We rent small injection moulding machines, and our customers ask for them with sprue removal fitted. We need a swing-arm sprue picker that stands on the press, takes the sprue from the open mould and drops it beside the machine; rented units get knocked, moved and run without much care.

1. Volume is 150 a year. Cost to make: 8,000 euros at most, without the control cabinet.
2. It bolts to the top of the fixed platen, which has six 1/2-13 threads: two columns 140 mm apart, centred on the machine's axis, in rows 25, 100 and 175 mm from the mould-side edge. Fixed mould halves are up to 180 mm thick.
3. The nozzle's centre lies 200 to 270 mm below the platen's top. The arm must come down between upper tie bars with 400 mm clear between them. Bars and moulds stay at least 60 mm below the platen's top.
4. It pulls the sprue up to 110 mm along the machine's axis. Both ends of that pull are set from outside the robot with hand tools.
5. It carries 1 kg at the gripper.
6. The jaws return to the sprue within 1 mm either way.
7. It releases the sprue end first, within 30 degrees of upright, at least 400 mm to the side of the machine's axis. The press must be free to close by then.
8. A pick 200 mm deep keeps the mould area occupied for 4 s at most.
9. Duty is one million picks a year, in oil mist.
10. Every site has 230 V single phase and air at 6 bar. Signals to the press follow EUROMAP 67.
11. The arm must not drop when power fails. Running into the end of its travel at full speed with full load must break nothing.
12. Mass is at most 50 kg, with a lifting point.
13. A customer's fitter must be able to change worn parts and the gripper with hand tools, leaving the robot on the press.

**Design reasoning**

**What the press asks of the arm**

I put the shoulder 480 mm above the platen, over the nozzle. A nozzle 270 mm down is then 750 mm from the shoulder. Three load cases govern:

- Arm stretched level with 1 kg: about 5.9 kg at 0.2 m, 2.1 kg at 0.5 m and 1.3 kg at 0.78 m, or 32 N m.
- The hand caught in the mould while the strip cylinder pulls: 295 N at the jaws.
- The stretched arm meeting its end stop: ½ × 1.6 kg m² × 6.28² = 32 J at 360°/s, but 10 J at the 200°/s to which its drive is limited. The masses and the inertia are estimates.

**Getting between the tie bars**

| Choice | Loses | Wins |
|---|---|---|
| Arm | One 750 mm link: its jaws sink to bar level 520 mm to the side, so they must cross a bar | Two links, 450 mm and 335 mm to the jaws, which come down vertically |
| Elbow motor | At the elbow: 2.4 kg × 0.45 m adds 10.6 N m to the 32 held, which uses up the shoulder's 42 rated | In the beam, driving through a hollow shoulder |
| Shoulder's last stage | Belt: 1.67 kN at the elbow belt's load per width needs 73 mm of width | Gear pair, 18 mm wide |
| Strip axis | A third servo, for two fixed end points | Air cylinder and two set stops |

The whole beam slides on the pedestal with both drives, so no drive shaft has to slide. The price is 21.3 kg in motion.

**Standing on the platen**

The base has four rows of holes at 75 mm pitch. Bolted two rows out, it overhangs by 150 mm and the hand clears a fixed half of 206 mm. A steel base would add nearly 12 kg to the 39 kg total and miss the mass limit, so it is aluminium, 30 mm thick.

Two 40 mm steel posts carry the pedestal. At 70 N m their 249 mm free length bends by 3.4 × 10⁻⁴ rad, which is 0.27 mm at the jaws. Posts of 25 mm would give 1.7 mm.

**Pulling the sprue**

A 25 mm cylinder gives 491 mm² × 0.6 MPa = 295 N on the pull and 247 N on the way out. Two rails 80 mm apart run in four carriages of 6.37 kN. At 0.5 m/s the beam brings 2.7 J, and the cylinder adds 3.0 J over the absorber's 10 mm; each absorber takes 9 J. The absorbers sit in blocks that clamp along a slotted bar behind the pedestal, so the pull is set from outside.

With the hand caught, the forearm tube (30 × 20 × 2 mm) sees 295 N × 261 mm / 1,112 mm³ = 69 MPa at the clamp's edge, and about 110 MPa at its hose window inside the clamp. The shoulder bearing sees 232 N m, or 5.8 kN on its 80 mm roller circle, against 29.5 kN static. The elbow bearing sees 99 N m, or 3.8 kN against 10.6 kN.

**Torque at each joint**

| Joint | Needs | Has |
|---|---|---|
| Shoulder | 32 N m held; 46 N m when swinging 142.5° in 1.1 s at no more than 200°/s | 400 W servo, 15:1 gearbox, 56/20 gears: 42 rated, 70 peak |
| Elbow | about 5 N m held | 200 W servo, 15:1 gearbox, 72/36 belt: 16 rated, 26 peak |
| Wrist | 1.3 kg × 9.81 × 0.09 m = 1.15 N m | rotary air actuator, 2.5 N m |

At 70 N m the pinion carries 25 N m, and its gearbox allows 44. The elbow's coupling carries 13 N m at peak and is rated 16. The brakes hold 1.3 × 42 = 55 N m and 0.7 × 30 = 21 N m.

**Taking out the play**

Gear and pinion are each hobbed 0.06 mm thin, and grinding the flanks would cost more. Left at 0.12 mm, the mesh alone gives 2.2 mm at the jaws. The gear housing therefore slides 0.3 mm each way on its dowels and is set to 0.04 mm at the gear's tightest place. Play at the jaws is then at least 0.75 mm from the mesh, 0.49 mm from the shoulder gearbox and 0.29 mm from the elbow's: 1.53 mm from the gears, or 0.77 mm either way.

**Stops that survive a runaway**

A steel dog on the shoulder gear meets a profile damper 1° beyond each software limit. Each damper takes 29 J in routine use and 46 J in an emergency. The elbow has a dog and two polyurethane buffers. The wrist's lever rests on two stop screws; the strip's pull presses it on to one of them, not into the actuator. With the hand caught that is 1.5 kN, which may crush the screw's polyurethane tip, so a steel stop must take the load first; the model has none yet.

**Materials and processes at 150 a year**

| Pieces | Material | Process and what it asks |
|---|---|---|
| Base, pedestal and beam plates, link, hub, wrist pieces | aluminium 6061-T6 | milled; pocket corners rounded for the cutter |
| Posts; driver, striker, elbow dog, fingers | steel C45 | turned; milled |
| Shoulder gear, pinion | 16MnCr5 | turned, hobbed, case-hardened, seats ground |
| Inner and wrist shafts; shoulder dog | 42CrMo4 | turned; milled |
| Panels, beam cover, lid, guards | aluminium 5052-H32 | laser-cut, rolled or bent |
| Bearing retainer, conduit bracket | steel S235 | laser-cut flat |
| Hose comb, sleeve, guide, elbow bush | acetal | machined |
| Tail cover | ABS | thermoformed, 1.5° draft |
| Elbow buffers | TPU | moulded, 1° draft |

Only the last two need forming tools. Servos, gearboxes, bearings, rails, belt, pulleys, pneumatics, dampers and connectors are bought.

**Hoses through two turning joints**

A conduit arches from pedestal to beam and takes up the strip stroke. Four tubes and two switch cables slide in a comb, wind round a still sleeve, pass through the shoulder gear and run up the link in a sheet channel. They turn over a bush into the hollow elbow shaft. A pick 270 mm deep turns the elbow by 132°, spread over about 375 mm: 353° a metre, against the cables' 360°. That margin rests on an estimated length, and the shoulder's turn of about 176° over a shorter way isn't in it: both twists must be worked out before release.

**Building it and opening it again**

The arm is built first: the elbow goes into the link, then the flange with inner shaft and belt. Rail plate, front plate, bearing and gear follow, then the arm, gear housing, shoulder motor, and the bulkhead with the elbow motor. The beam joins the front half of the pedestal and is lowered on to the posts; the rear plate follows, and the forearm comes last.

For a belt change the beam's cover and the link's lid come off, four unions and a connector part, and the inner shaft is freed at its coupling. Six screws then release the arm; gear and bearing stay. Gripper and wrist unplug at the head.

**Check against the brief**

1. Cost: not costed; prices at 150 a year must first show 8,000 euros or less. The air axes, unground gear flanks, stock pulleys and sheet covers serve it.
2. Platen: met. 206 mm against 180, but two rows out only four bolts hold.
3. Reach: met. The jaws get 303 mm down over the nozzle. The hand comes about 170 mm from the centre line, where 200 is free, and the elbow stays above 41 mm below the platen's top.
4. Pull: met, 125 mm.
5. Payload of 1 kg: met on torque; whether 45 N of grip holds it through the swing isn't shown and needs a sum.
6. Return within 1 mm: at least 0.77 mm from gear play alone; to be tested with the belt's play and with belt, posts and the base's overhang under load. Only 0.23 mm is left for these, to be worked out first; if they need more, the gearboxes must have less play.
7. Release: missed. The motion shown lets go with the link upright, only about 240 mm out and with the sprue 59° from upright. With the link 3.5° above level the jaws would be 449 + 105 − 41 = 513 mm out, the sprue would hang 24° from upright, and the area switch already reports the mould free. But there only air keeps the hand on its stop, and without it the hand's own weight swings it back. The release can move out once the wrist has the lock that point 11 asks for.
8. Time in the mould: about 3.3 s planned; to be tested.
9. One million picks: to be tested. Hose twist is the likely limit, and picks deeper than 270 mm exceed the cables' rating. Oil mist: missed, as the forearm's three EPDM grommets swell in oil; they must become nitrile.
10. Supplies: met, 230 V and 6 bar. Signals: to be tested; the EUROMAP 67 link sits in the control cabinet, which is not part of this design.
11. Power failure: met for the arm by the brakes, missed for the hand: the air is vented, so the hand can swing and the sprue can fall. Still to be worked out are a gripper whose springs hold 1 kg and a lock that holds the wrist's 1.15 N m at both ends of its swing, each without air; the model has neither. Overrun: to be tested. With the forearm drawn out, the rotor and the arm's weight I estimate 41 J at 360°/s, against 46 J in an emergency, and only if the drive is cut at the blow. Left on, its 70 N m adds 19 J over the damper's 12 mm, 44 mm from the axis: 60 J. The shoulder drive is therefore limited to 200°/s, or 1,400 rpm at the motor, which leaves 60 − 32 × (1 − (200/360)²) = 38 J. Dampers are inspected after a hit. The elbow's blow at 500°/s, with its drive left on, has yet to be calculated against the 10 J of each buffer.
12. Mass: met, 39 kg estimated; the pieces at their full drawn sizes add up to about 44 kg, which is still within 50. An M8 thread takes a lifting eye.
13. Service: possible with hand tools; to be tested. The belt is the long job, because the arm must come off.

Two more points stay open. The gripper closes with 45 N, so a sprue that sticks hard slips out of the jaws: I need the sticking force from the buyer, and a gripper sized for it. And the forearm's tail needs about 1.25 m of headroom above the platen, which the buyer has yet to confirm.

design.py (build123d, millimetres) builds the pieces and their assembly, and ends with product, the parts list, where each made piece names the folder of its shop programs. Its other words: bodies: what moves as one, the first standing still; joins: how the copies of a body hold; joints: a tree, each at 0 in the pose drawn; stops: copies that meet at the end of a range; couples: gears, screws, belts and cables; cables: drawn only; order: each copy with the way it comes from, and how far; show: about six seconds of the product at work; stands: false if it is held, hung or bolted down; mounted: what a wall, door or bench holds; edge: stands at a table's edge; yearly: how many are made in a year; spec: the ratings, loads, sizes and flows of such a product; drives: what moves each axis; tools: tool points with their payload; unit: two parts of one bought reducer or screw. Part 1 of 4:

FILE: design.py
"""Swing arm sprue picker: a beam slides on an arc pedestal and carries a two-link servo arm, a pneumatic wrist and a gripper."""
import functools
import math
from dataclasses import dataclass

from build123d import *


X, Y, Z = Vector(1, 0, 0), Vector(0, 1, 0), Vector(0, 0, 1)

# ---- Skeleton. x runs along the machine toward the mould; each group is drawn in its own frame.
SHOULDER_Z = 480  # above the platen
LINK_L, LEAN, FOLD = 450, 10.5, 20.5  # the link leans past upright; the forearm stands this far from folded
STROKE = 125
SHOULDER_RANGE, ELBOW_RANGE, WRIST_SWING, OVERRUN = (-10, 190), (-160, 10), 90, 1  # buffers meet OVERRUN past each limit
BEAM = Pos(0, 0, SHOULDER_Z)
LINK = BEAM * Rot(-LEAN, 0, 0)
FORE = LINK * Pos(0, 0, LINK_L) * Rot(-FOLD, 0, 0)

# ---- Base and pedestal
PLATE = 12
PED_W = 150
PED_MID, PED_IN = -PED_W / 2, PED_W - 2 * PLATE
POST_D, POST_Y, POST_PITCH, POST_L, POST_THREAD = 40, 274, 70, 415, 30
POST_X = [PED_MID + s * POST_PITCH / 2 for s in (1, -1)]
BASE_L, BASE_W, BASE_T, BASE_FRONT, SOCKET = 270, 170, 30, -10, 6  # the pad lies over the nozzle, under the shoulder
BASE_ARM, BASE_END, BASE_R = 140, 310, 15  # its arm reaches aside to the posts
POST_TOP, POST_CAP = BASE_T - SOCKET + POST_L, (100, 44, 8)  # the pedestal hangs on the posts' tops by this plate
PAD_ROWS, PAD_COLUMNS, PAD_HOLE = (25, 100, 175, 250), 140, 13.5  # platen pad for 1/2-13 bolts; each row further out clears 75 more of fixed mould half
HEAD_Y = 86  # the carriages' seat
NECK_Y, FOOT_Z, BACK_Y = HEAD_Y + PLATE, 279, 323
HEAD_Z = (411, 572)
EYE_X, EYE_M, EYE_DEEP = -100, 8, 16  # thread for a lifting eye, DIN 580
INNER_C, INNER_R, OUTER_C, OUTER_R = (80, 268), 144, (92, 292), 280
SHEET, PANEL_SET, GROOVE_W, GROOVE_DEEP = 2, 3, 2.5, 3  # the arc panels lie PANEL_SET behind the edges, the inner one in grooves
REBATE, ARC_SCREW_ANGLES = 9, (40, 62, 84)  # the outer one is the wiring room's cover
INNER_SPAN, OUTER_SPAN = (6, 81), (35.5, 87.5)
WEB_Y, WEB_SCREW_Z = 236, (302, 358, 414)
CLAMP_T, CLAMP_Z, CLAMP_BACK, CLAMP_SCREW_Y, SLIT = 16, (287, 431), 320, 311, 6
SPACER_W, SPACER_H, SPACER_Z, SPACER_HOLES = 50, 44, (448, 534), (30, 28)
SPACER_Y = NECK_Y + SPACER_W / 2
PLUG_Y, PLUG_Z, PLUG_CUT = 183, 462, (35, 65)  # heavy-duty connector, size 10B
AIR_Y, AIR_Z = 238, 478  # filter regulator
CONDUIT_D, TRUNK_D, FITTING_M, FITTING_BORE, FITTING_H = 28, 34, 32, 25, 36
PANEL_NOTCH, REAR_PANEL_Z = (46, 43), (FOOT_Z, 446)

# ---- The strip's stops: two blocks slide on a bar behind the pedestal, and each carries a shock absorber
STOP_BAR_L, STOP_BAR_W, STOP_BAR_T, STOP_BAR_Y, STOP_BAR_Z, STOP_BAR_SLOT = 240, 32, 16, 116, 496, (22, 228)  # the slot ends the home position before cylinder and carriages do
STOP_BLOCK_L, STOP_BLOCK_Y, STOP_BLOCK_LOW, STOP_BLOCK_HOLES, WASHER_T = 30, (90, 124), 470, 16, 1.6
ABSORBER_M, ABSORBER_L, ABSORBER_Y, ABSORBER_OUT = 12, 56, 100, 6
STRIKER_X, STRIKER_T, STRIKER_FOOT, STRIKER_Y = -345, 12, (-286, -268), (75.5, 85, 108)
STOP_BLOCK_X = (STRIKER_X - ABSORBER_OUT - STOP_BLOCK_L / 2, STRIKER_X + STRIKER_T + STROKE + ABSORBER_OUT + STOP_BLOCK_L / 2)  # set for the whole stroke

# ---- Beam, about the shoulder axis
SIDE_Y, FAR_Y, FLOOR_Z, TOP_Z, TOP_R, FAR_R, SKIRT_Z = -80, 72, -70, 88, 68, 14, 61
SEAM_X, NOSE_L, NOSE_Y, NOSE_TOP, NOSE_WAIST, NOSE_FULL = -290, 201, 12, 92, 186, (2.5, 2.8)
TAIL_WALL, TAIL_DRAFT, TAIL_HOLE, TAIL_OPENING, BED_GAP = 2, 1.5, (-352, 25), 41, 0.8
BRACKET_T = 5
VENTS, VENT_X, VENT_Z, VENT_PITCH, VENT_L, VENT_W, VENT_LEAN = 5, -39, -30, 12, 27, 4, 30
FRONT_T, LIP_T, LIP_Y, LIP_TOP, OIL_NOTCH = 25, 4, 84, 53, (82, -51, 7)
WALL_Y = 58  # inside of the rail plate
RAIL_Y, WALL_TOP, BED_FLOOR = WALL_Y + PLATE, 72, 4
RAIL_Z, RAIL_L, RAIL_W, RAIL_H, RAIL_FRONT, RAIL_HOLES = (-40, 40), 280, 15, 10, -LIP_T, [-33 - 40 * k for k in range(7)]  # miniature 15
CARRIAGE_X, CARRIAGE_HOLES = (-38, -112), 25
DRIVER_X, DRIVER_T, DRIVER_H, DRIVER_SEAT = -105, 10, 28, 3
ROD_AT, ROD_SLEEVE, ROD_FLOAT = (20, -48), 12, (0.1, 0.5)  # the rod floats in the driver, along and across
BULKHEAD_X, BULKHEAD_DOWEL, BULKHEAD_DOWEL_Z = -266, 6, (-26, 6)
DOWEL, DOWEL_L, FRONT_DOWEL_Z = 5, 20, (-52, 12)
CLOCK_PIN, CLOCK_PIN_L = 4, 16  # clocks the link on the gear, and the forearm on the elbow shaft
RING_D, RING_BORE, RING_B, RING_IN, RING_OUT, RING_LAND = 120, 55, 15, 65, 105, 74  # crossed roller bearing
MODULE, GEAR_TEETH, PINION_TEETH, GEAR_X, GEAR_W = 1.5, 56, 20, -45, 18
GEAR_END, SPIGOT_X, ARM_PCD = -9, -8, 44  # gear and flange end 1 apart inside the bearing, and clamp its inner ring between them
MESH_ANGLE, CENTRES = 217, MODULE * (GEAR_TEETH + PINION_TEETH) / 2
HOUSING_X, HOUSING_T, MESH_SET = -58, 10, 0.3  # the housing slides so far each way along the line of centres, which sets the backlash
GEARBOX_RATIO, GEARBOX_D, GEARBOX_L, GEARBOX_PILOT, GEARBOX_PCD, DRIVE_SHAFT = 15, 60, 75, 40, 52, 14
MOTOR_L, MOTOR_PILOT, MOTOR_PCD = {400: 118, 200: 101}, 50, 70  # 60 mm servo flange
KEY_W, KEY_L, KEY_SEAT, KEY_HUB = 5, 20, 3, 2.3  # DIN 6885
WAY_R, WAY_W, WAY_L = 20.5, 6, 24  # the hoses' slot beside the inner shaft
COMB_X, COMB_T, COMB_HUB, COMB_R, COMB_ARM, COMB_FOOT = -187, 8, 16, 25, (18, 30), (8, 58)  # the comb leads the hoses into their guide
COMB_SEATS = [(178 - 17 * k, d) for k, d in enumerate((4, 4, 4, 4, 3, 3))]  # angle and lead
SLEEVE_D, SLEEVE_WALL, SLEEVE_END = 22, 2, GEAR_X - 2  # stands still round the inner shaft
GUIDE_X, GUIDE_D, GUIDE_LIP, BOSS_END, BOSS_SPAN = (-157, -75), 35, 1.2, -146, (200, 430)  # the hoses wind between sleeve and guide, which keeps them off the shoulder drive
DOG_ANGLE, DOG_W, DOG_R, DOG_FOOT, DOG_HEAD = 317.5, 10, (26.5, 39, 44, 55), 6, (-80, -59.5)  # on the shoulder gear; the radii inside, over its foot, its neck and its head
DOG_HOLES, DOG_PIN, DOG_PIN_L, DOG_PIN_OUT = 22.5, 6, 16, 5  # its screws stand at this angle either side of its dowel
DAMPER_X, DAMPER_R, DAMPER_LEAD, DAMPER_SWEEP, DAMPER_ROOM = -70, 44, 7, 16, 6.5  # the dog stands square on a damper DAMPER_LEAD after it touches, and uses up its stroke in DAMPER_SWEEP
DAMPER_D, DAMPER_END, DAMPER_L, DAMPER_BASE, DAMPER_LUG_X = 28, 22, 26, 5, -82  # profile damper 28 x 12, on a lug of the gear housing
COUPLING_X, COUPLING_L, COUPLING_D, COUPLING_HUB, SPIDER_HOLE = -255, 54, 32, 20, 10  # each shaft ends flush with the inside of its hub
VALVE_AT, BOARD_AT, BOARD_SIZE, BOARD_HOLES, STANDOFF = (-219, 48), (-130, 45), (96, 48), (88, 40), 8
THROTTLES = [(VALVE_AT[0] + s * 8, WALL_Y, VALVE_AT[1] + 6) for s in (-1, 1)]  # the strip's speeds are set here from outside
BOARD_SOCKETS = {"J1": (0, 16), "J2": (-33, -12), **{f"J{k + 3}": (-17 + 11.5 * k, -12) for k in range(5)}}
SWITCH_R, SWITCH_ANGLE, SWITCH_FOOT, SWITCH_HOLES = 81, -LEAN, 2.5, (-8.5, -15.5)  # the arm switch stands in the middle of the arc that the link never reaches
SWITCH_FACE, SWITCH_W, SWITCH_T, SWITCH_WAY = 82.5, 8, 6, (-84.5, -8)  # it faces the rim, 1.5 from the heads of the cams' screws; its cable passes the rail plate behind the dog
SWITCH_STEM, SWITCH_HEAD_X = 5.5, 3.5  # its head stands clear of the link when a damper is fully pressed, and of the head plate when the strip is right back
SWITCH_AT = (SWITCH_R * math.cos(math.radians(SWITCH_ANGLE)), SWITCH_R * math.sin(math.radians(SWITCH_ANGLE)))
FREE_R, FREE_M, FREE_L, FREE_FACE, FREE_GROOVE, FREE_UNTIL = 64, 5, 36, 0.3, (8, 4), 100  # the area switch sees a steel target until the shoulder has swung so far, then a groove
TARGET_R, TARGET_W, TARGET_T, TARGET_SPAN = 63.5, 10, 2, (5, 119)  # let into the flange's back, 0.7 from the switch

# ---- Upper link: z along it
LINK_R, LINK_BACK, LINK_FACE, LINK_WALL, LINK_EDGE = 70, 8, 43, 4, 2
LINK_FLOOR = LINK_FACE - LINK_WALL
RIM_X, RIM_R, RIM_SPAN = 29, 62, (195, 345)
SLOT_X, SLOT_W, SLOT_DEEP, SLOT_SPAN, SLOT_CUTTER, CAM_ANGLES, CAM_OUT = 22, 7, 2, (207, 268), 20, (225, 264), 7
NUT_R, NUT_W, NUT_T = 66, 7, 2.2  # the cams' square nuts slide in a groove inside the rim
PILOT_D, PILOT_X, CAP_D, CAP_GAP = 84, 13.5, 42, 0.75
PORT_X, PORT_Z, PORT_D, PORT_HEAD, PORT_SUNK = 24.5, 207, 16, 20, 1  # a plugged hole, through which the belt's tension is gauged
GUARD_T, GUARD_Y, GUARD_Z, GUARD_R, GUARD_BOSS, TONGUE_W = 1, (-51, 20), 72, 30, 10, 66  # sheets that part the hoses from belt and pulleys
CHANNEL_Y, CHANNEL_Z, CHANNEL_H, BEND_RELIEF = (-31, 16), (130, 418), 6, 4  # the hoses lie loose in this channel, and twist over its whole length
TRUMPET_D, TRUMPET_LIP, TRUMPET_BORE, TRUMPET_R = 40, (48, 1), 16, 12  # the bush over which they turn into the elbow
UNION_D, UNION_L, UNION_Y, UNION_SLOT, BREAK_Z = 8, 24, [-9.5 * k for k in (3, 2, 1, 0)], (7.6, 4.4, 44), 100  # here hoses and cables part; each union is held between its slot and the lid
CONNECTOR_Y, CONNECTOR_SIZE, TIE_W = 11.75, (4, 9.5, 14), 2.5
LANE_X, LANE_Y = PILOT_X - 2.1, (-9.9, -5.8, -1.7, 2.4, 6.2, 9.5)
LID_T = 2
BELT_PITCH, BELT_TEETH, BELT_W, BELT_X, SMALL_TEETH, LARGE_TEETH = 5, 235, 20, 17, 36, 72
STUD_AT, IDLER_D, IDLER_BORE, THROW, STUD_D, STUD_X = (35, 135), 48, 25, 5, 12, 20  # the throw takes up 2.9 of belt
ECCENTRIC_TURN = 37  # set for a new belt, with most of the throw still in hand
IDLER_SEAT, IDLER_X = 37, (BELT_X - 0.5, BELT_X + BELT_W + 0.5)
ECCENTRIC_X = IDLER_X[0] - 3
ELBOW_D, ELBOW_SEAT, ELBOW_B, ELBOW_PITCH, ELBOW_X = 40, 65, 10, 52, 30.5  # crossed roller bearing
ELBOW_BORE, ELBOW_END, ELBOW_LANDS, ELBOW_BOSS = 20, 44, (50, 54), 78  # each land touches one ring only
RETAINER_T, RETAINER_PCD, RETAINER_NIP = 2.5, 71, 0.15  # the ring stands proud of its seat by the nip
NIPPLE_R, NIPPLE_ANGLE, NIPPLE_D, NIPPLE_HEAD, NIPPLE_DEEP = 36.5, 112.5, 4, (6, 1.5), 8  # greases the elbow's bearing; the hub uncovers it as the arm unfolds
GREASE_WAY, GREASE_SLANT, GREASE_L = 2.5, 30, 4.5  # drilled from the bearing's seat to the nipple's hole
WEB_X, WEB_T, ELBOW_FLANGE, ELBOW_PCD, ELBOW_MOUTH = 21, 6, 80, 69, (55, 43, 1.5)
LUG_R, LUG_ANGLE, LUG_HALF, LUG_T, LUG_ARC = 45, 30, 19.5, 11, (40.5, 52)  # the dog on the elbow's pulley
BUFFER_W, BUFFER_T, BUFFER_ARC, BUFFER_DRAFT = 11, 10, 60, 1  # each takes 10 J in a quarter of its length
ZERO_D, ZERO_R, ZERO_ANGLE, ZERO_DEEP = 5.02, 45, 135, 7  # a pin through the pulley into the link finds the elbow's zero

# ---- Forearm and head: z along the tube, from the elbow
HUB_X, HUB_W, HUB_L, HUB_R, HUB_HOLES, CLAMP_FACE = 45, 60, 142, 24, (41, 114), 86
HUB_PCD = 32
TUBE_X, TUBE_W, TUBE_T, TUBE_WALL, TUBE_Z, TUBE_NOTCH = 60, 30, 20, 2, (-220, 262), 32
WINDOW, WINDOW_Z, EXIT, EXIT_Z = (WAY_L, 90), 25, (13, 36), -173  # the hoses' ways in and out
LEAD_HOLE, LEAD_Z = 12, -130  # the sprue switch's cable leaves on the far side, clear of the hoses' exit
BLOCK_X, BLOCK_Y, BLOCK_Z, TONGUE_L = (46, 103), (-37, 45), -266, 25
UNDER_AT, UNDER_D, UNDER_SPAN = (76.5, -30), 10, 30  # holes in the housing's underside
PIVOT_X, PIVOT_Z, WRIST_SHAFT, WRIST_PIN = 72, -243, 12, (4, 20)
VANE_D, VANE_L, VANE_PILOT, VANE_PCD, VANE_SHAFT, VANE_KEY = 42, 40, 14, 36, 6, 2  # the wrist's rotary actuator
VANE_Y, VANE_PORTS, VANE_SWITCH, PORT_M, SWITCH_DEEP = BLOCK_Y[0] + VANE_L, (26, 6), (12, -10), 5, 8
BUSH_L, BUSH_FLANGE = 9, (20, 1)
FORK_Y, FORK_FRONT, LEVER_R, LEVER_FACE, LEVER_REACH, LEVER_PAD = (17, 34), 27, 10, 5, 22, (8, 16, 18)  # from the pivot; the pad's thickness, height and overhang
FORK_MID, WRIST_STOP_R, WRIST_STOP_M, WRIST_STOP_TIP, WRIST_STOP_L = sum(FORK_Y) / 2, 17, 8, (6.5, 5), 22
TOOL_W, TOOL_Z, TOOL_T = 66, (-349, -267), 4
TOOL_X = BLOCK_X[1] - TOOL_T
TOOL_HOLES = [(s * 24, z) for s in (-1, 1) for z in (-285, -312, -339)] + [(s * 12, -313) for s in (-1, 1)]
TOOL_SCREW_Z, SIGHT_AT, SIGHT_D = -280, (26, -324), 10
GRIPPER_Y, GRIPPER_Z, GRIPPER_H, GRIPPER_T, JAW_STROKE, JAW_H, JAW_HOLES = (-41, 24), -332, 34, 14, 8, 8, (28, 35)
FINGER_T, FINGER_L = 6, 28
M5_PLUG, M5_THREAD, SPRUE_SOCKET = (6.5, 14, 17), 4, (95, -8)  # angled plugs on the wrist's and the gripper's switch: diameter, height and reach
CLIP_AT, CLIP_W, CLIP_T, CLIP_REACH = (24, -312), 6, 0.8, 8  # holds the sprue switch's cable behind the plate, above the jaws
TEETH, TOOTH_PITCH, TOOTH_DEEP = 7, 2, 0.8  # pyramids, which bite against the strip's pull too

# ---- Fasteners: thread: (pitch, tap drill, clearance hole, counterbore, head, key)
METRIC = {3: (0.5, 2.5, 3.4, 6.5, 5.5, 2.5), 4: (0.7, 3.3, 4.5, 8, 7, 3), 5: (0.8, 4.2, 5.5, 10, 8.5, 4), 6: (1, 5, 6.6, 11, 10, 5),
          8: (1.25, 6.8, 9, 15, 13, 6), 10: (1.5, 8.5, 11, 18, 16, 8), 12: (1.75, 10.2, 13.5, 20, 18, 10)}
CAP, SUNK, BUTTON, GRUB = "ISO4762", "ISO10642", "ISO7380", "ISO4026"
SUNK_HEAD, DRILL_POINT, LEAD_IN, FIT = 2.24, 140, 0.5, 0.02  # a dowel's hole is FIT under its size in one piece, and FIT over in the other


def arm(r, angle, centre=(0, 0)):
    return centre[0] + r * math.cos(math.radians(angle)), centre[1] + r * math.sin(math.radians(angle))


def circle_of(x, d, angles, centre=(0, 0)):
    return [(x, *arm(d / 2, a, centre)) for a in angles]


def past(end, r, ahead):
    """A place by one of the shoulder's dampers: r from the axis, and so far along the damper."""
    angle = end[0] + end[1] * DAMPER_LEAD
    return arm(ahead, angle + 90 * end[1], arm(r, angle))


def facing(spot, way):
    return Plane(origin=spot, z_dir=way).location


def across(x):
    return Plane.YZ.offset(x)


def spun(profile, axis=Axis.X):
    """A solid of revolution from (place along the axis, diameter) corners."""
    corners = [(a, d / 2, 0) if axis == Axis.X else (d / 2, 0, a) for a, d in profile]
    return Solid.revolve(Face(Wire.make_polygon(corners)), 360, axis)


def sleeve(a, b, outside, inside=0, axis=Axis.X):
    return spun([(a, inside), (a, outside), (b, outside), (b, inside)], axis)


def block(xs, ys, zs):
    return Solid.make_box(xs[1] - xs[0], ys[1] - ys[0], zs[1] - zs[0], Plane((xs[0], ys[0], zs[0])))


def sink(spots, way, profile):
    """Cuts a round hole at each spot: (depth, diameter) corners from the mouth inward."""
    with Locations(*[facing(s, way) for s in spots]):
        add(spun([(profile[0][0], 0), *profile] + [(profile[-1][0], 0)] * (profile[-1][1] > 0), Axis.Z), mode=Mode.SUBTRACT)


def drill(spots, way, d, depth):
    sink(spots, way, [(0, d), (depth, d)])


def seat(spots, way, d, depth):
    """A bored or reamed seat with its lead-in."""
    sink(spots, way, [(0, d + 2 * LEAD_IN), (LEAD_IN, d), (depth, d)])


def point_of(d, angle=DRILL_POINT):
    return d / 2 / math.tan(math.radians(angle / 2))


def tap(spots, way, m, depth, pitch=None):
    """A blind tapped hole, drilled three pitches deeper."""
    core, deep = m - pitch if pitch else METRIC[m][1], depth + 3 * (pitch or METRIC[m][0])
    sink(spots, way, [(0, m), (depth, m), (depth, core), (deep, core), (deep + point_of(core), 0)])


def core_of(d):
    return round(d - 0.15, 1)


def reamed(spots, way, d, depth):
    """A blind hole for a dowel, drilled 1 deeper than it is reamed."""
    core = core_of(d)
    sink(spots, way, [(0, d), (depth, d), (depth, core), (depth + 1, core), (depth + 1 + point_of(core), 0)])


@dataclass
class Screws:
    """A row of like screws: spots on the outer face, the way they point, the thickness that they pass, and whether the heads are let in."""
    kind: str
    m: int
    length: int
    spots: list
    way: Vector
    grip: float
    let_in: bool = False

    @property
    def deep(self):
        return (self.m + 0.5) * self.let_in

    @property
    def thread_depth(self):
        return math.ceil(self.deep + self.length - self.grip + 1.5 * METRIC[self.m][0])

    def at(self, depth):
        return [Vector(s) + self.way * depth for s in self.spots]

    def clear(self, through=None):
        hole, bore, head = METRIC[self.m][2], METRIC[self.m][3], SUNK_HEAD * self.m
        mouth = [(0, head), ((head - hole) / 2, hole)] if self.kind == SUNK else [(0, bore), (self.deep, bore), (self.deep, hole)] if self.let_in else [(0, hole)]
        sink(self.spots, self.way, mouth + [(through or self.grip, hole)])

    def thread(self, through=None):
        if through:
            drill(self.at(self.grip), self.way, self.m, through)
        else:
            tap(self.at(self.grip), self.way, self.m, self.thread_depth)

    def copies(self, frame=Pos()):
        return [frame * facing(s, -self.way) * make_screw(self.kind, self.m, self.length) for s in self.at(self.deep)]

    def bought(self):
        return {"bought": f"{self.kind} M{self.m}x{self.length}", "finish": "blackened steel"}


def both_sides(m, length, holes, let_in=True):
    return [Screws(CAP, m, length, [(x, *h) for h in holes], way, PLATE, let_in) for x, way in ((0, -X), (-PED_W, X))]


# Every screw is set with medium thread lock, but for those of the covers, the earth lugs and the settings.
PINION_AT = arm(CENTRES, MESH_ANGLE)
CORNERS = (45, 135, 225, 315)
POST_SCREWS = Screws(SUNK, 12, 50, [(x, POST_Y, 0) for x in POST_X], Z, BASE_T - SOCKET)
POST_CAP_SCREWS = Screws(CAP, 6, 20, [(PED_MID + s * 25, WEB_Y + PLATE / 2, POST_TOP + POST_CAP[2]) for s in (-1, 1)], -Z, POST_CAP[2])
SPACER_SCREWS = both_sides(6, 20, [(SPACER_Y + s * SPACER_HOLES[0] / 2, z + t * SPACER_HOLES[1] / 2) for z in SPACER_Z for s in (-1, 1) for t in (-1, 1)])
WEB_SCREWS = both_sides(6, 20, [(WEB_Y + PLATE / 2, z) for z in WEB_SCREW_Z])
CLAMP_SCREWS = both_sides(8, 25, [(CLAMP_SCREW_Y, z) for z in CLAMP_Z], False)
LOCK_SCREWS = [Screws(GRUB, 8, 20, [(x, POST_Y, z) for z in CLAMP_Z], way, 0) for x, way in ((0, -X), (-PED_W, X))]
PINCH_SCREWS = Screws(CAP, 8, 60, [(PED_MID, CLAMP_BACK, z) for z in CLAMP_Z], -Y, CLAMP_BACK - POST_Y + SLIT / 2, True)
PANEL_SCREWS = Screws(BUTTON, 4, 10, [(x, CLAMP_BACK + SHEET, z) for x in POST_X for z in CLAMP_Z], -Y, SHEET)
ARC_SCREWS = [Screws(BUTTON, 3, 8, [(PED_MID + s * (PED_IN + REBATE) / 2, *arm(OUTER_R - PANEL_SET, a, OUTER_C)) for s in (-1, 1)], -Vector(0, *arm(1, a)), SHEET) for a in ARC_SCREW_ANGLES]
STOP_BAR_SCREWS = Screws(CAP, 6, 25, [(PLATE - PED_W, STOP_BAR_Y + s * 9, STOP_BAR_Z + STOP_BAR_T / 2) for s in (-1, 1)], -X, PLATE)
STOP_BLOCK_SCREWS = Screws(CAP, 6, 30, [(x + s * STOP_BLOCK_HOLES / 2, STOP_BAR_Y, STOP_BAR_Z + STOP_BAR_T + WASHER_T) for x in STOP_BLOCK_X for s in (-1, 1)], -Z, STOP_BAR_T + WASHER_T)
STRIKER_SCREWS = Screws(CAP, 5, 20, [(sum(STRIKER_FOOT) / 2, STRIKER_Y[1], s * DRIVER_H / 4) for s in (-1, 1)], -Y, STRIKER_Y[1] - RAIL_Y + DRIVER_SEAT, True)
HEAD_SCREWS = Screws(CAP, 8, 50, [(x, NECK_Y + SPACER_W, z) for x in CARRIAGE_X for z in SPACER_Z], -Y, SPACER_W, True)
CARRIAGE_SCREWS = Screws(CAP, 3, 12, [(x + s * CARRIAGE_HOLES / 2, NECK_Y, SHOULDER_Z + z + t * CARRIAGE_HOLES / 2) for x in CARRIAGE_X for z in RAIL_Z for s in (-1, 1) for t in (-1, 1)], -Y, PLATE, True)
DRIVER_SCREWS = Screws(CAP, 5, 16, [(DRIVER_X + DRIVER_T / 2, NECK_Y, SHOULDER_Z + s * DRIVER_H / 4) for s in (-1, 1)], -Y, PLATE - DRIVER_SEAT, True)
EARTH_STACK = (0.8, 1.7)  # serrated washer and lug
EARTH_SCREWS = [Screws(CAP, 5, 12, [Vector(at) - way * sum(EARTH_STACK)], way, sum(EARTH_STACK)) for at, way in (((PLATE - PED_W, 218, 445), -X), ((-281, WALL_Y, SHOULDER_Z + 53), Y))]
PLUG_SCREWS = Screws(CAP, 4, 12, [(-PED_W - 4, PLUG_Y + s * 16, PLUG_Z + t * 41.5) for s in (-1, 1) for t in (-1, 1)], X, 4)
AIR_SCREWS = Screws(CAP, 4, 50, [(-PED_W - 42, AIR_Y + s * 15, AIR_Z) for s in (-1, 1)], X, 42)
RAIL_SCREWS = Screws(CAP, 3, 12, [(x, RAIL_Y + 5.5, z) for z in RAIL_Z for x in RAIL_HOLES], -Y, 5.5)
BED_SCREWS = Screws(SUNK, 4, 20, [(x, RAIL_Y, FLOOR_Z + PLATE / 2) for x in (-50, -100, -200, -280)], -Y, PLATE)  # each comes clear of the head plate at one end of the stroke
NOSE_SCREWS = Screws(CAP, 4, 30, [(0, y, FLOOR_Z + PLATE / 2) for y in (-54, 44)], -X, FRONT_T, True)
FRONT_SCREWS = Screws(CAP, 5, 30, [(0, WALL_Y + PLATE / 2, z) for z in (-26, 28, 56)], -X, FRONT_T, True)
BULKHEAD_SCREWS = Screws(CAP, 5, 20, [(BULKHEAD_X + PLATE / 2, RAIL_Y, z) for z in (-10, 22)], -Y, PLATE, True)
FRONT_DOWELS, BULKHEAD_DOWELS = [(-FRONT_T, WALL_Y + PLATE / 2, z) for z in FRONT_DOWEL_Z], [(BULKHEAD_X + PLATE / 2, WALL_Y, z) for z in BULKHEAD_DOWEL_Z]
RING_SCREWS = Screws(CAP, 5, 18, circle_of(-5.4, RING_OUT, [22.5 + 45 * k for k in range(8)]), -X, RING_B - 5.4)
HOUSING_SCREWS = Screws(CAP, 6, 45, [(HOUSING_X, y, z) for y, z in ((47, -47), (47, 47), (-47, 47), (-67, 4))], X, -FRONT_T - HOUSING_X, True)
HOUSING_DOWELS = [(-72, -38), (0, 51)]
GREASE_SCREW = Screws(GRUB, 5, 8, [(0, -59, -54)], -X, 0)
GEARBOX_SCREWS = [Screws(CAP, 5, 12, circle_of(HOUSING_X + HOUSING_T, GEARBOX_PCD, CORNERS, PINION_AT), -X, HOUSING_T, True),
                  Screws(CAP, 5, 16, circle_of(BULKHEAD_X + PLATE, GEARBOX_PCD, CORNERS), -X, PLATE, True)]
COLLAR_SCREW = Screws(CAP, 4, 12, [(-63, -11.5, 5)], -Z, 5.75)  # clamps a motor's shaft in its gearbox
COUPLING_SCREWS = Screws(CAP, 4, 12, [(COUPLING_X + x, -11, 4.5) for x in (8, COUPLING_L - 8)], -Z, 5.25)
MOTOR_SCREWS = [Screws(CAP, 4, 16, circle_of(x - GEARBOX_L - 7, MOTOR_PCD, CORNERS, at), X, 7) for x, at in ((HOUSING_X, PINION_AT), (BULKHEAD_X, (0, 0)))]
COVER_SCREWS = [Screws(BUTTON, 4, 8, [(x, SIDE_Y, FLOOR_Z + PLATE / 2) for x in (-31, -196)], Y, SHEET),
                Screws(BUTTON, 4, 8, [(x, FAR_Y, SKIRT_Z + 6) for x in (-55, -165, -275)], -Y, SHEET)]
TAIL_SCREWS = [Screws(BUTTON, 4, 8, [(SEAM_X - 12, y, FLOOR_Z + PLATE / 2)], way, TAIL_WALL) for y, way in ((SIDE_Y, Y), (FAR_Y, -Y))]
BRACKET_SCREWS = Screws(BUTTON, 5, 12, [(x, WALL_Y + 5.5, WALL_TOP + BRACKET_T) for x in (-264, -235)], -Z, BRACKET_T)
VALVE_SCREWS = Screws(CAP, 4, 25, [(VALVE_AT[0] + s * 24, WALL_Y - 16, VALVE_AT[1] + 8) for s in (-1, 1)], Y, 16)
BOARD_SCREWS = Screws(CAP, 3, 16, [(BOARD_AT[0] + s * BOARD_HOLES[0] / 2, WALL_Y - STANDOFF - 1.6, BOARD_AT[1] + t * BOARD_HOLES[1] / 2) for s in (-1, 1) for t in (-1, 1)], Y, STANDOFF + 1.6)
COMB_SCREWS = Screws(CAP, 3, 16, [(COMB_X + COMB_T / 2, WALL_Y - COMB_FOOT[0], z) for z in (38, 53)], Y, COMB_FOOT[0])
SLEEVE_SCREW = Screws(GRUB, 4, 5, [(COMB_X + COMB_T / 2, 0, -SLEEVE_D / 2 - 5)], Z, 0)
GUIDE_SCREW = Screws(BUTTON, 3, 6, [((GUIDE_X[0] + BOSS_END) / 2, GUIDE_D / 2, 0)], -Y, GUIDE_D / 2 - COMB_HUB)
SWITCH_SCREWS = Screws(CAP, 3, 6, [(SWITCH_FOOT, *arm(u, SWITCH_ANGLE + 90, SWITCH_AT)) for u in SWITCH_HOLES], -X, SWITCH_FOOT)  # their heads stay behind the link
RING_ANGLES = [DOG_ANGLE + DOG_HOLES + 45 * k for k in range(8)]  # the threads of the bearing's inner ring; the first and the last hold the dog too
GEAR_SCREWS = Screws(CAP, 5, 35, circle_of(GEAR_X, RING_IN, RING_ANGLES[1:-1]), X, -RING_B - GEAR_X, True)
DOG_SCREWS = Screws(SUNK, 5, 50, circle_of(GEAR_X - DOG_FOOT, RING_IN, (-DOG_HOLES, DOG_HOLES)), X, GEAR_SCREWS.grip + DOG_FOOT)
DOG_ENDS = [(DOG_ANGLE - LEAN + a + s * OVERRUN, s) for a, s in zip(SHOULDER_RANGE, (-1, 1))]  # where the dog touches each damper, and the way that it goes
DAMPER_SEAT = DAMPER_L + DOG_W / 2 / math.cos(math.radians(DAMPER_LEAD)) - (DAMPER_R - DAMPER_END / 2) * math.tan(math.radians(DAMPER_LEAD))
DAMPER_SCREWS = [Screws(CAP, 6, 10, [(DAMPER_X, *past(end, DAMPER_R, DAMPER_SEAT - DAMPER_BASE))], Vector(0, *past(end, 0, 1)), DAMPER_BASE) for end in DOG_ENDS]
ARM_SCREWS = Screws(CAP, 5, 45, circle_of(GEAR_X, ARM_PCD, [147.5 + 45 * k for k in range(6)]), X, SPIGOT_X - GEAR_X, True)  # through the gear into the flange; the hoses pass where two are left out
ARM_PIN, HUB_PIN = arm(ARM_PCD / 2, 260), arm(HUB_PCD / 2, 270)
FLANGE_SCREWS = Screws(SUNK, 5, 20, circle_of(1, 104, [157.5 + 45 * k for k in range(6)]), X, LINK_BACK - 1)
TARGET_SCREWS = Screws(SUNK, 3, 6, circle_of(1, 2 * TARGET_R, (TARGET_SPAN[0] + 5, sum(TARGET_SPAN) / 2, TARGET_SPAN[1] - 5)), X, TARGET_T)
LID_SCREWS = Screws(BUTTON, 3, 8, [(LINK_BACK - LID_T, s * 63, z) for s in (-1, 1) for z in (84, 180, 276, 372)] + circle_of(LINK_BACK - LID_T, 130, (45, 135), (0, LINK_L)), X, LID_T)
PULLEY_GUARD_SCREWS = Screws(BUTTON, 3, 6, circle_of(PILOT_X + GUARD_T, PILOT_D - 10, (0, 180, 270)), -X, GUARD_T)
GUARD_SCREWS = Screws(BUTTON, 3, 8, [(PILOT_X, y, z) for y, z in ((GUARD_Y[0] + GUARD_BOSS / 2, BREAK_Z), (-23, 235), (-23, 385))], X, GUARD_T)
RETAINER_SCREWS = Screws(SUNK, 3, 10, circle_of(ELBOW_X - RETAINER_T, RETAINER_PCD, range(0, 360, 45), (0, LINK_L)), X, RETAINER_T + RETAINER_NIP)
CAP_SCREW = Screws(SUNK, 6, 20, [(LINK_FACE, 0, 0)], -X, 5)
IDLER_AT = arm(THROW, ECCENTRIC_TURN - 90, STUD_AT)
IDLER_SCREW = Screws(SUNK, 5, 16, [(ECCENTRIC_X, *STUD_AT)], X, STUD_X - ECCENTRIC_X)
CAM_SCREWS = [Screws(CAP, 4, 14, [(SLOT_X, *arm(LINK_R + CAM_OUT, a))], -Vector(0, *arm(1, a)), CAM_OUT + SLOT_DEEP) for a in CAM_ANGLES]
PULLEY_SCREWS = Screws(SUNK, 4, 10, circle_of(BELT_X - 1, ELBOW_PCD, range(0, 360, 60)), X, WEB_X - BELT_X + 1)
LUG_SCREWS = Screws(CAP, 4, 16, circle_of(WEB_X + WEB_T + LUG_T, sum(LUG_ARC), [LUG_ANGLE + 12.5 * k for k in (-1, 0, 1)]), -X, LUG_T, True)
HUB_SCREWS = Screws(CAP, 4, 20, circle_of(TUBE_X, HUB_PCD, range(0, 360, 60)), -X, TUBE_X - ELBOW_END, True)
TUBE_SCREWS = Screws(CAP, 5, 30, [(CLAMP_FACE, s * HUB_HOLES[0] / 2, t * HUB_HOLES[1] / 2) for s in (-1, 1) for t in (-1, 1)], -X, CLAMP_FACE - TUBE_X, True)
TONGUE_SCREWS = Screws(BUTTON, 4, 12, [(TUBE_X, 0, TUBE_Z[0] + z) for z in (7, 19)], X, TUBE_WALL)
VANE_SCREWS = Screws(CAP, 4, 16, [(PIVOT_X + s * VANE_PCD / 2, FORK_Y[0], PIVOT_Z) for s in (-1, 1)], -Y, FORK_Y[0] - VANE_Y, True)
TOOL_SCREWS = Screws(BUTTON, 4, 12, [(BLOCK_X[1], s * 12, TOOL_SCREW_Z) for s in (-1, 1)], -X, TOOL_T)
GRIPPER_SCREWS = Screws(SUNK, 3, 10, [(BLOCK_X[1], y, z) for y, z in ((-13, -326), (10, -342))], -X, TOOL_T)
CLIP_SCREW = Screws(BUTTON, 3, 5, [(TOOL_X - 2 * CLIP_T, *CLIP_AT)], X, 2 * CLIP_T)
FINGER_SCREWS = [Screws(CAP, 3, 12, [(TOOL_X - GRIPPER_T, y, GRIPPER_Z + s * (JAW_STROKE + JAW_H / 2)) for y in JAW_HOLES], X, FINGER_T) for s in (1, -1)]


# ==== Outlines that several pieces share

def arc_slot(r, span, width, centre=(0, 0)):
    """A curved slot with round ends."""
    a, b, half = *span, width / 2
    mid = (a + b) / 2
    ends = [arm(half, a - 90, arm(r, a, centre)), arm(half, b + 90, arm(r, b, centre))]
    inner, outer = [[arm(r + s * half, t, centre) for t in (a, mid, b)] for s in (-1, 1)]
    return Face(Wire([Edge.make_three_point_arc(*p) for p in (outer, (outer[2], ends[1], inner[2]), inner[::-1], (inner[0], ends[0], outer[0]))]))


def sector(r0, r1, span, centre=(0, 0)):
    inner, outer = [[arm(r, t, centre) for t in (span[0], sum(span) / 2, span[1])] for r in (r0, r1)]
    return Face(Wire([Edge.make_three_point_arc(*outer), Edge.make_line(outer[2], inner[2]), Edge.make_three_point_arc(*inner[::-1]), Edge.make_line(inner[0], outer[0])]))


def blended(face, r, pocket=True):
    """A pocket's or a piece's outline with its inside corners rounded, as a cutter leaves them."""
    corners = []
    for v in face.vertices():
        ways = [e.tangent_at(0) if (e.position_at(0) - Vector(v)).length < 1e-4 else -e.tangent_at(1) for e in face.edges() if min((e.position_at(t) - Vector(v)).length for t in (0, 1)) < 1e-4]
        if len(ways) == 2 and (ways[0] + ways[1]).length > 0.1 and face.is_inside(Vector(v) + (ways[0] + ways[1]).normalized() * 0.2) == pocket:
            corners.append(v)
    return face.fillet_2d(r, corners)


def gear_outline(module, teeth, backlash):
    """Involute teeth at 20 degrees, the first on the sketch's x axis."""
    pitch = module * teeth / 2
    base, tip, root = pitch * math.cos(math.radians(20)), pitch + module, pitch - 1.25 * module
    involute = lambda r: math.degrees(math.tan(a := math.acos(min(base / r, 1))) - a)
    half = lambda r: 90 / teeth - math.degrees(backlash / 2 / pitch) + involute(pitch) - involute(r)
    low, edges = max(base, root + 0.35 * module), []
    foot = half(low) + math.degrees(0.22 * module / root)
    for k in range(teeth):
        at, after = 360 * k / teeth, 360 * (k + 1) / teeth
        rise, fall = [[arm(r, at + s * half(r)) for r in (low, (low + tip) / 2, tip)] for s in (-1, 1)]
        edges += [Edge.make_three_point_arc(*rise), Edge.make_three_point_arc(rise[2], arm(tip, at), fall[2]), Edge.make_three_point_arc(*fall[::-1]),
                  Edge.make_spline([fall[0], arm(root + 0.12 * module, at + foot - math.degrees(0.15 * module / root)), arm(root, (at + after) / 2),
                                    arm(root + 0.12 * module, after - foot + math.degrees(0.15 * module / root)), arm(low, after - half(low))])]
    return Face(Wire(edges))


def beam_section(inset, skirt=SKIRT_Z):
    """The D section of the beam's cover, open underneath: its edges from the near foot over the top."""
    y0, y1, top, r0, r1 = SIDE_Y + inset, FAR_Y - inset, TOP_Z - inset, TOP_R - inset, FAR_R - inset
    near, far = [[arm(r, a, (y, top - r)) for a in angles] for r, y, angles in ((r0, y0 + r0, (180, 135, 90)), (r1, y1 - r1, (90, 45, 0)))]
    return [Edge.make_line((y0, FLOOR_Z), near[0]), Edge.make_three_point_arc(*near), Edge.make_line(near[2], far[0]), Edge.make_three_point_arc(*far), Edge.make_line(far[2], (y1, skirt))]


def nose_outline(z, long, near, far, lead=0):
    """The tail's plan at one height: a rounded nose behind the seam, closed by straight lines."""
    turns = [math.pi * k / 16 for k in range(17)]
    power = lambda t: 2 / NOSE_FULL[t > math.pi / 2]
    spots = [Vector(SEAM_X - long * abs(math.sin(t)) ** power(t) * (0 < k < 16), NOSE_Y + (near - NOSE_Y if k < 8 else far - NOSE_Y) * abs(math.cos(t)) ** power(t) * (k != 8), z) for k, t in enumerate(turns)]
    curve = Edge.make_spline(spots, [-X, X], parameters=[0, 2.2, 3.6, 4.8, 5.8, 6.7, 7.5, 8.2, 9, 9.7, 10.3, 11, 11.9, 12.9, 14.2, 15.7, 18.2], scale=True)
    corners = [spots[-1], spots[-1] + X * lead, spots[0] + X * lead, spots[0]] if lead else [spots[-1], spots[0]]
    return Wire([curve, *(Edge.make_line(a, b) for a, b in zip(corners, corners[1:]))])


def tail_body(inset, lead=0, below=0):
    """The tail as a solid, lofted upward through its plans."""
    waist, lean, plans = TOP_Z - TOP_R, math.tan(math.radians(TAIL_DRAFT)), []
    for z in [FLOOR_Z - below + (waist - FLOOR_Z + below) * k / 6 for k in range(6)]:
        up = (z - FLOOR_Z) / (waist - FLOOR_Z)
        plans.append((z, NOSE_L - (NOSE_L - NOSE_WAIST) * up * (1 + abs(up)) / 2 - inset, SIDE_Y + inset + lean * (z - FLOOR_Z), FAR_Y - inset - lean * (z - FLOOR_Z)))
    draft = lean * (waist - FLOOR_Z)
    for a in (0, 12, 24, 35, 45, 54, 62, 69, 76, 83, 90):
        s, c = math.sin(math.radians(a)), math.cos(math.radians(a))
        z = waist + (TOP_R - inset) * s
        turn = max(0, 1 - (TOP_Z - inset - z) / (FAR_R - inset))
        plans.append((z, NOSE_TOP + (NOSE_WAIST - NOSE_TOP - inset) * c - 6 * math.sin(math.radians(2 * a)), SIDE_Y + TOP_R - (TOP_R - draft - inset) * c,
                      FAR_Y - inset - lean * (z - FLOOR_Z) - (FAR_R - inset - 2) * (1 - math.sqrt(max(1 - turn ** 2, 0)))))
    return Solid.make_loft([nose_outline(*plan, lead) for plan in plans])


def key_seat(x0, x1, shaft):
    """A keyway on the +y side of a shaft along x."""
    with BuildSketch(Plane.XZ.offset(KEY_SEAT - shaft / 2)) as slot:
        with Locations(((x0 + x1) / 2, 0)):
            SlotOverall(x1 - x0, KEY_W)
    extrude(slot.sketch, amount=-KEY_W, mode=Mode.SUBTRACT)


def key_slot(x0, x1, bore):
    add(block((x0, x1), (0, bore / 2 + KEY_HUB), (-KEY_W / 2, KEY_W / 2)), mode=Mode.SUBTRACT)


SPANNER_PIN, SPANNER_SPAN, SPANNER_DEEP = 2.5, 10, 3


def spanner_holes(x, z=0):
    sink([(x, s * SPANNER_SPAN / 2, z) for s in (-1, 1)], X, [(0, SPANNER_PIN), (SPANNER_DEEP, SPANNER_PIN), (SPANNER_DEEP + point_of(SPANNER_PIN), 0)])


# ==== Base and pedestal

def make_base_plate():
    back, side = BASE_FRONT - BASE_L, BASE_W / 2
    with BuildPart() as plate:
        with BuildSketch() as outline:
            Polygon((BASE_FRONT, -side), (BASE_FRONT, BASE_END), (BASE_FRONT - BASE_ARM, BASE_END), (BASE_FRONT - BASE_ARM, side), (back, side), (back, -side), align=None)
            fillet(outline.vertices(), BASE_R)
        extrude(amount=BASE_T)
        drill([(BASE_FRONT - row, s * PAD_COLUMNS / 2, 0) for row in PAD_ROWS for s in (-1, 1)], Z, PAD_HOLE, BASE_T)
        seat(POST_SCREWS.at(BASE_T), -Z, POST_D + 0.05, SOCKET)
        POST_SCREWS.clear()
    return plate.part


def make_post():
    with BuildPart() as post:
        Cylinder(POST_D / 2, POST_L, align=(Align.CENTER, Align.CENTER, Align.MIN))
        chamfer(post.edges().filter_by(GeomType.CIRCLE), 1)
        tap([(0, 0, 0)], Z, POST_SCREWS.m, POST_THREAD)
    return post.part


def side_plate(side):
    """Side 0 is the front plate, 1 the rear one."""
    x, inward = (-PLATE, PLATE - PED_W)[side], (-1, 1)[side]
    with BuildPart() as plate:
        with BuildSketch(across(x)):
            with Locations((NECK_Y, FOOT_Z)):
                Rectangle(BACK_Y - NECK_Y, 2 * OUTER_R, align=Align.MIN)
            with BuildSketch(mode=Mode.PRIVATE) as crown:
                with Locations(OUTER_C):
                    Circle(OUTER_R)
            add(crown.sketch, mode=Mode.INTERSECT)
            with Locations(INNER_C):
                Circle(INNER_R, mode=Mode.SUBTRACT)
        extrude(amount=-inward * PLATE)
        with BuildSketch(across(x)):  # groove for the inner panel
            add(arc_slot(INNER_R + PANEL_SET + SHEET / 2, INNER_SPAN, GROOVE_W, INNER_C))
        extrude(amount=-inward * GROOVE_DEEP, mode=Mode.SUBTRACT)
        with BuildSketch(across(x)):  # rebate for the outer panel
            add(sector(OUTER_R - PANEL_SET - SHEET, OUTER_R + 5, (OUTER_SPAN[0] - 5, OUTER_SPAN[1] + 5), OUTER_C))
        extrude(amount=-inward * REBATE, mode=Mode.SUBTRACT)
        for row in ARC_SCREWS:
            row.thread()
        for row in (SPACER_SCREWS, WEB_SCREWS, CLAMP_SCREWS):
            row[side].clear()
        LOCK_SCREWS[side].thread(PLATE)
        if side:  # connector and air inlet
            with BuildSketch(across(x)):
                with Locations((PLUG_Y, PLUG_Z)):
                    RectangleRounded(*PLUG_CUT, 6)
            extrude(amount=-PLATE, mode=Mode.SUBTRACT)
            drill([(-PED_W, AIR_Y, AIR_Z)], X, 13, PLATE)
            PLUG_SCREWS.thread(PLATE)
            AIR_SCREWS.thread(PLATE)
            EARTH_SCREWS[0].thread(PLATE)
            STOP_BAR_SCREWS.clear()
    return plate.part


def make_front_side_plate():
    return side_plate(0)


def make_rear_side_plate():
    return side_plate(1)


def make_web_plate():
    with BuildPart() as web:
        add(block((PLATE - PED_W, -PLATE), (WEB_Y, WEB_Y + PLATE), (FOOT_Z, POST_TOP)))
        for row in (*WEB_SCREWS, POST_CAP_SCREWS):
            row.thread()
    return web.part


def make_post_cap():  # carries the robot when the clamps are slack
    long, wide, thick = POST_CAP
    with BuildPart() as cap:
        with BuildSketch(Plane.XY.offset(POST_TOP)):
            with Locations((PED_MID, WEB_Y + wide / 2)):
                RectangleRounded(long, wide, 3)
        extrude(amount=thick)
        POST_CAP_SCREWS.clear()
    return cap.part


def make_post_clamp():  # drawn at the lower place; the slit between the bores lets one screw pinch both posts
    low = CLAMP_Z[0] - CLAMP_T / 2
    with BuildPart() as clamp:
        add(block((PLATE - PED_W, -PLATE), (WEB_Y + PLATE + 0.5, CLAMP_BACK), (low, low + CLAMP_T)))
        seat([(x, POST_Y, low) for x in POST_X], Z, POST_D + 0.05, CLAMP_T)
        add(block(POST_X[::-1], (POST_Y - SLIT / 2, POST_Y + SLIT / 2), (low, low + CLAMP_T)), mode=Mode.SUBTRACT)
        PINCH_SCREWS.clear()
        PINCH_SCREWS.thread(POST_Y - WEB_Y)
        PANEL_SCREWS.thread()
        for screws, lock in zip(CLAMP_SCREWS, LOCK_SCREWS):
            screws.thread()
            drill(lock.at(PLATE), lock.way, METRIC[lock.m][2], PLATE)
    return clamp.part


def make_spacer():  # drawn at the lower place
    low = SPACER_Z[0] - SPACER_H / 2
    with BuildPart() as spacer:
        add(block((PLATE - PED_W, -PLATE), (NECK_Y, NECK_Y + SPACER_W), (low, low + SPACER_H)))
        sink([(PED_MID, SPACER_Y, low + SPACER_H)], -Z, [(0, FITTING_M), (16, FITTING_M), (16, FITTING_M - 1.5), (SPACER_H, FITTING_M - 1.5)])  # M32x1.5 for the conduit's fitting
        HEAD_SCREWS.clear()
        for row in SPACER_SCREWS:
            row.thread()
    return spacer.part


def make_head_plate():
    with BuildPart() as plate:
        add(block((-PED_W, 0), (HEAD_Y, NECK_Y), HEAD_Z))
        with BuildSketch(Plane.XZ.offset(-HEAD_Y)):  # the driver's seat takes the cylinder's twist off its screws
            with Locations((DRIVER_X + DRIVER_T / 2, SHOULDER_Z)):
                RectangleRounded(DRIVER_T + 0.05, DRIVER_H + 10, 4.5)
        extrude(amount=-DRIVER_SEAT, mode=Mode.SUBTRACT)
        CARRIAGE_SCREWS.clear()
        DRIVER_SCREWS.clear()
        HEAD_SCREWS.thread(PLATE)
        tap([(EYE_X, HEAD_Y + PLATE / 2, HEAD_Z[1])], -Z, EYE_M, EYE_DEEP)
    return plate.part


INNER_W, OUTER_W = [PED_IN + 2 * let_in - 0.6 for let_in in (GROOVE_DEEP, REBATE)]


def arc_panel(r, span, centre, width):
    with BuildSketch(across(PED_MID)) as section:
        add(sector(r, r + SHEET, span, centre))
    extrude(section.sketch, amount=width / 2, both=True)


def make_inner_panel():
    with BuildPart() as panel:
        arc_panel(INNER_R + PANEL_SET, INNER_SPAN, INNER_C, INNER_W)
    return panel.part

def make_outer_panel():
    r = OUTER_R - PANEL_SET - SHEET
    with BuildPart() as panel:
        arc_panel(r, OUTER_SPAN, OUTER_C, OUTER_W)
        with BuildSketch(Plane((PED_MID, *arm(r, OUTER_SPAN[1], OUTER_C)), x_dir=X, z_dir=(0, *arm(1, OUTER_SPAN[1])))):  # notch for the conduit's fitting
            SlotOverall(2 * PANEL_NOTCH[1], PANEL_NOTCH[0], rotation=90)
        extrude(amount=10, both=True, mode=Mode.SUBTRACT)
        for row in ARC_SCREWS:
            drill(row.at(-1), row.way, METRIC[row.m][2], SHEET + 2)
    return panel.part


def make_rear_panel():
    with BuildPart() as panel:
        add(block((PLATE - PED_W + 0.5, -PLATE - 0.5), (CLAMP_BACK, CLAMP_BACK + SHEET), REAR_PANEL_Z))
        PANEL_SCREWS.clear()
        drill([(x, y + SHEET, z) for x, y, z in PINCH_SCREWS.spots], -Y, 8, SHEET)  # the key reaches the pinch screws
    return panel.part


def make_driver():  # ties the cylinder's rod to the pedestal
    y, z, half, foot = *ROD_AT, DRIVER_H / 2, HEAD_Y + DRIVER_SEAT
    with BuildPart() as driver:
        with BuildSketch(across(DRIVER_X)) as outline:
            Polygon((foot, -half), (foot, half), (42, half), (42, -18), (y - 10, z + 8), (y - 10, z - 9), (y + 12, z - 9), (WALL_Y - 5, -36), (WALL_Y - 5, -half), align=None)
            fillet([v for v in outline.vertices() if v.X < HEAD_Y], 5.5)
        extrude(amount=DRIVER_T)
        drill([(DRIVER_X, y, z)], X, ROD_SLEEVE + 2 * ROD_FLOAT[1], DRIVER_T)
        tap([(x, foot, z - SHOULDER_Z) for x, _, z in DRIVER_SCREWS.spots], -Y, DRIVER_SCREWS.m, DRIVER_SCREWS.thread_depth)
    return driver.part


def make_stop_bar():
    with BuildPart() as bar:
        add(block((-PED_W - STOP_BAR_L, -PED_W), (STOP_BAR_Y - STOP_BAR_W / 2, STOP_BAR_Y + STOP_BAR_W / 2), (STOP_BAR_Z, STOP_BAR_Z + STOP_BAR_T)))
        fillet(bar.edges().filter_by(Axis.Z).group_by(Axis.X)[0], 6)
        with BuildSketch(Plane.XY.offset(STOP_BAR_Z)):
            with Locations((-PED_W - sum(STOP_BAR_SLOT) / 2, STOP_BAR_Y)):
                SlotOverall(STOP_BAR_SLOT[1] - STOP_BAR_SLOT[0], METRIC[STOP_BLOCK_SCREWS.m][2])
        extrude(amount=STOP_BAR_T, mode=Mode.SUBTRACT)
        STOP_BAR_SCREWS.thread()
    return bar.part


def make_stop_block():  # drawn at the rear place; two screws clamp it anywhere along the bar
    x = STOP_BLOCK_X[0] - STOP_BLOCK_L / 2
    with BuildPart() as stop:
        add(block((x, x + STOP_BLOCK_L), STOP_BLOCK_Y, (STOP_BLOCK_LOW, STOP_BAR_Z)))
        drill([(x, ABSORBER_Y, SHOULDER_Z)], X, ABSORBER_M, STOP_BLOCK_L)  # M12x1
        STOP_BLOCK_SCREWS.thread()
    return stop.part


# ==== Beam

def make_striker():  # its foot sits in a pocket of the rail plate, and its finger runs between the shock absorbers
    (heel, toe), (under, over, tip), floor = STRIKER_FOOT, STRIKER_Y, RAIL_Y - DRIVER_SEAT
    with BuildPart() as striker:
        with BuildSketch(mode=Mode.PRIVATE) as outline:
            Polygon((toe, floor), (toe, over), (STRIKER_X + STRIKER_T, over), (STRIKER_X + STRIKER_T, tip), (STRIKER_X, tip), (STRIKER_X, under), (heel, under), (heel, floor), align=None)
        extrude(blended(outline.face(), 5.5, pocket=False), amount=DRIVER_H / 2, both=True)
        STRIKER_SCREWS.clear()
    return striker.part


def make_bed():
    top = FLOOR_Z + PLATE
    with BuildPart() as bed:
        with BuildSketch(Plane.XY.offset(FLOOR_Z)):
            Polygon((SEAM_X, WALL_Y), (SEAM_X, SIDE_Y + TAIL_WALL + BED_GAP), (SEAM_X + 20, SIDE_Y + SHEET), (-FRONT_T, SIDE_Y + SHEET), (-FRONT_T, WALL_Y), align=None)
        extrude(amount=PLATE)
        extrude(Face(nose_outline(FLOOR_Z, NOSE_L - TAIL_WALL - 2.5 * BED_GAP, SIDE_Y + TAIL_WALL + BED_GAP, FAR_Y - TAIL_WALL - BED_GAP)), amount=PLATE, dir=Z)
        drill([(SEAM_X + 3.8, WALL_Y + 3.8, FLOOR_Z)], Z, 11, PLATE)  # relief for the rail plate's corner
        with BuildSketch(Plane.XY.offset(top)) as room:  # the drives lie in this pocket; it runs out at the nose, so that the bulkhead can be drawn back
            Polygon((-46, -95), (-46, 42), (-510, 42), (-510, -5), (-470, -5), (-420, -46), (-316, -66), (-284, -66), (-284, -95), (-208, -95), (-208, -68), (-184, -68), (-184, -95), align=None)
            fillet(room.vertices(), 8)
        extrude(amount=BED_FLOOR - PLATE, mode=Mode.SUBTRACT)
        for row in (BED_SCREWS, NOSE_SCREWS, COVER_SCREWS[0], *TAIL_SCREWS):
            row.thread()
    return bed.part


def make_rail_plate():
    with BuildPart() as plate:
        add(block((SEAM_X, -FRONT_T), (WALL_Y, RAIL_Y), (FLOOR_Z, WALL_TOP)))
        add(block((SEAM_X, -FRONT_T), (RAIL_Y, RAIL_Y + 1), (RAIL_Z[0] + RAIL_W / 2, -20)))  # datum edge of the lower rail
        with BuildSketch(Plane.XZ.offset(-WALL_Y)):  # the driver's slot
            with Locations((DRIVER_X + (DRIVER_T - STROKE) / 2, 0)):
                RectangleRounded(STROKE + DRIVER_T + 10, DRIVER_H + 6, 6)
        extrude(amount=-PLATE, mode=Mode.SUBTRACT)
        with BuildSketch(Plane.XZ.offset(-RAIL_Y)):  # the striker's seat
            with Locations((sum(STRIKER_FOOT) / 2, 0)):
                RectangleRounded(STRIKER_FOOT[1] - STRIKER_FOOT[0] + 0.05, DRIVER_H + 10, 4.5)
        extrude(amount=DRIVER_SEAT, mode=Mode.SUBTRACT)
        drill([(SWITCH_WAY[0], WALL_Y, SWITCH_WAY[1])], Y, 5.5, PLATE)  # the arm switch's cable
        drill(THROTTLES, Y, 8.5, PLATE)
        drill(BULKHEAD_DOWELS, Y, BULKHEAD_DOWEL - FIT, PLATE + 1)
        reamed(FRONT_DOWELS, -X, DOWEL + FIT, DOWEL_L / 2 + 1)
        STRIKER_SCREWS.thread(PLATE - DRIVER_SEAT)
        for row in (BED_SCREWS, BULKHEAD_SCREWS):
            row.clear()
        for row in (RAIL_SCREWS, COVER_SCREWS[1], VALVE_SCREWS, BOARD_SCREWS, COMB_SCREWS):
            row.thread(PLATE)
        drill([s - Z * SHOULDER_Z for s in EARTH_SCREWS[1].at(EARTH_SCREWS[1].grip)], Y, EARTH_SCREWS[1].m, PLATE)
        FRONT_SCREWS.thread()
        BRACKET_SCREWS.thread()
    return plate.part


def make_conduit_bracket():  # carries the conduit, so that the tail cover slides up over it with the cables left in place
    (x, y), front, edge = TAIL_HOLE, BRACKET_SCREWS.spots[1][0] + 8, RAIL_Y - 1
    with BuildPart() as bracket:
        with BuildSketch(Plane.XY.offset(WALL_TOP)) as outline:
            Polygon((front, edge), (SEAM_X + 15, edge), (SEAM_X, edge - 7), (x - 26, y + 23), (x - 26, y - 26), (x + 22, y - 26), (SEAM_X + 25, edge - 35), (front, edge - 19), align=None)
            fillet(outline.vertices(), 6)
        extrude(amount=BRACKET_T)
        drill([(x, y, WALL_TOP)], Z, FITTING_M + 0.5, BRACKET_T)
        BRACKET_SCREWS.clear()
    return bracket.part
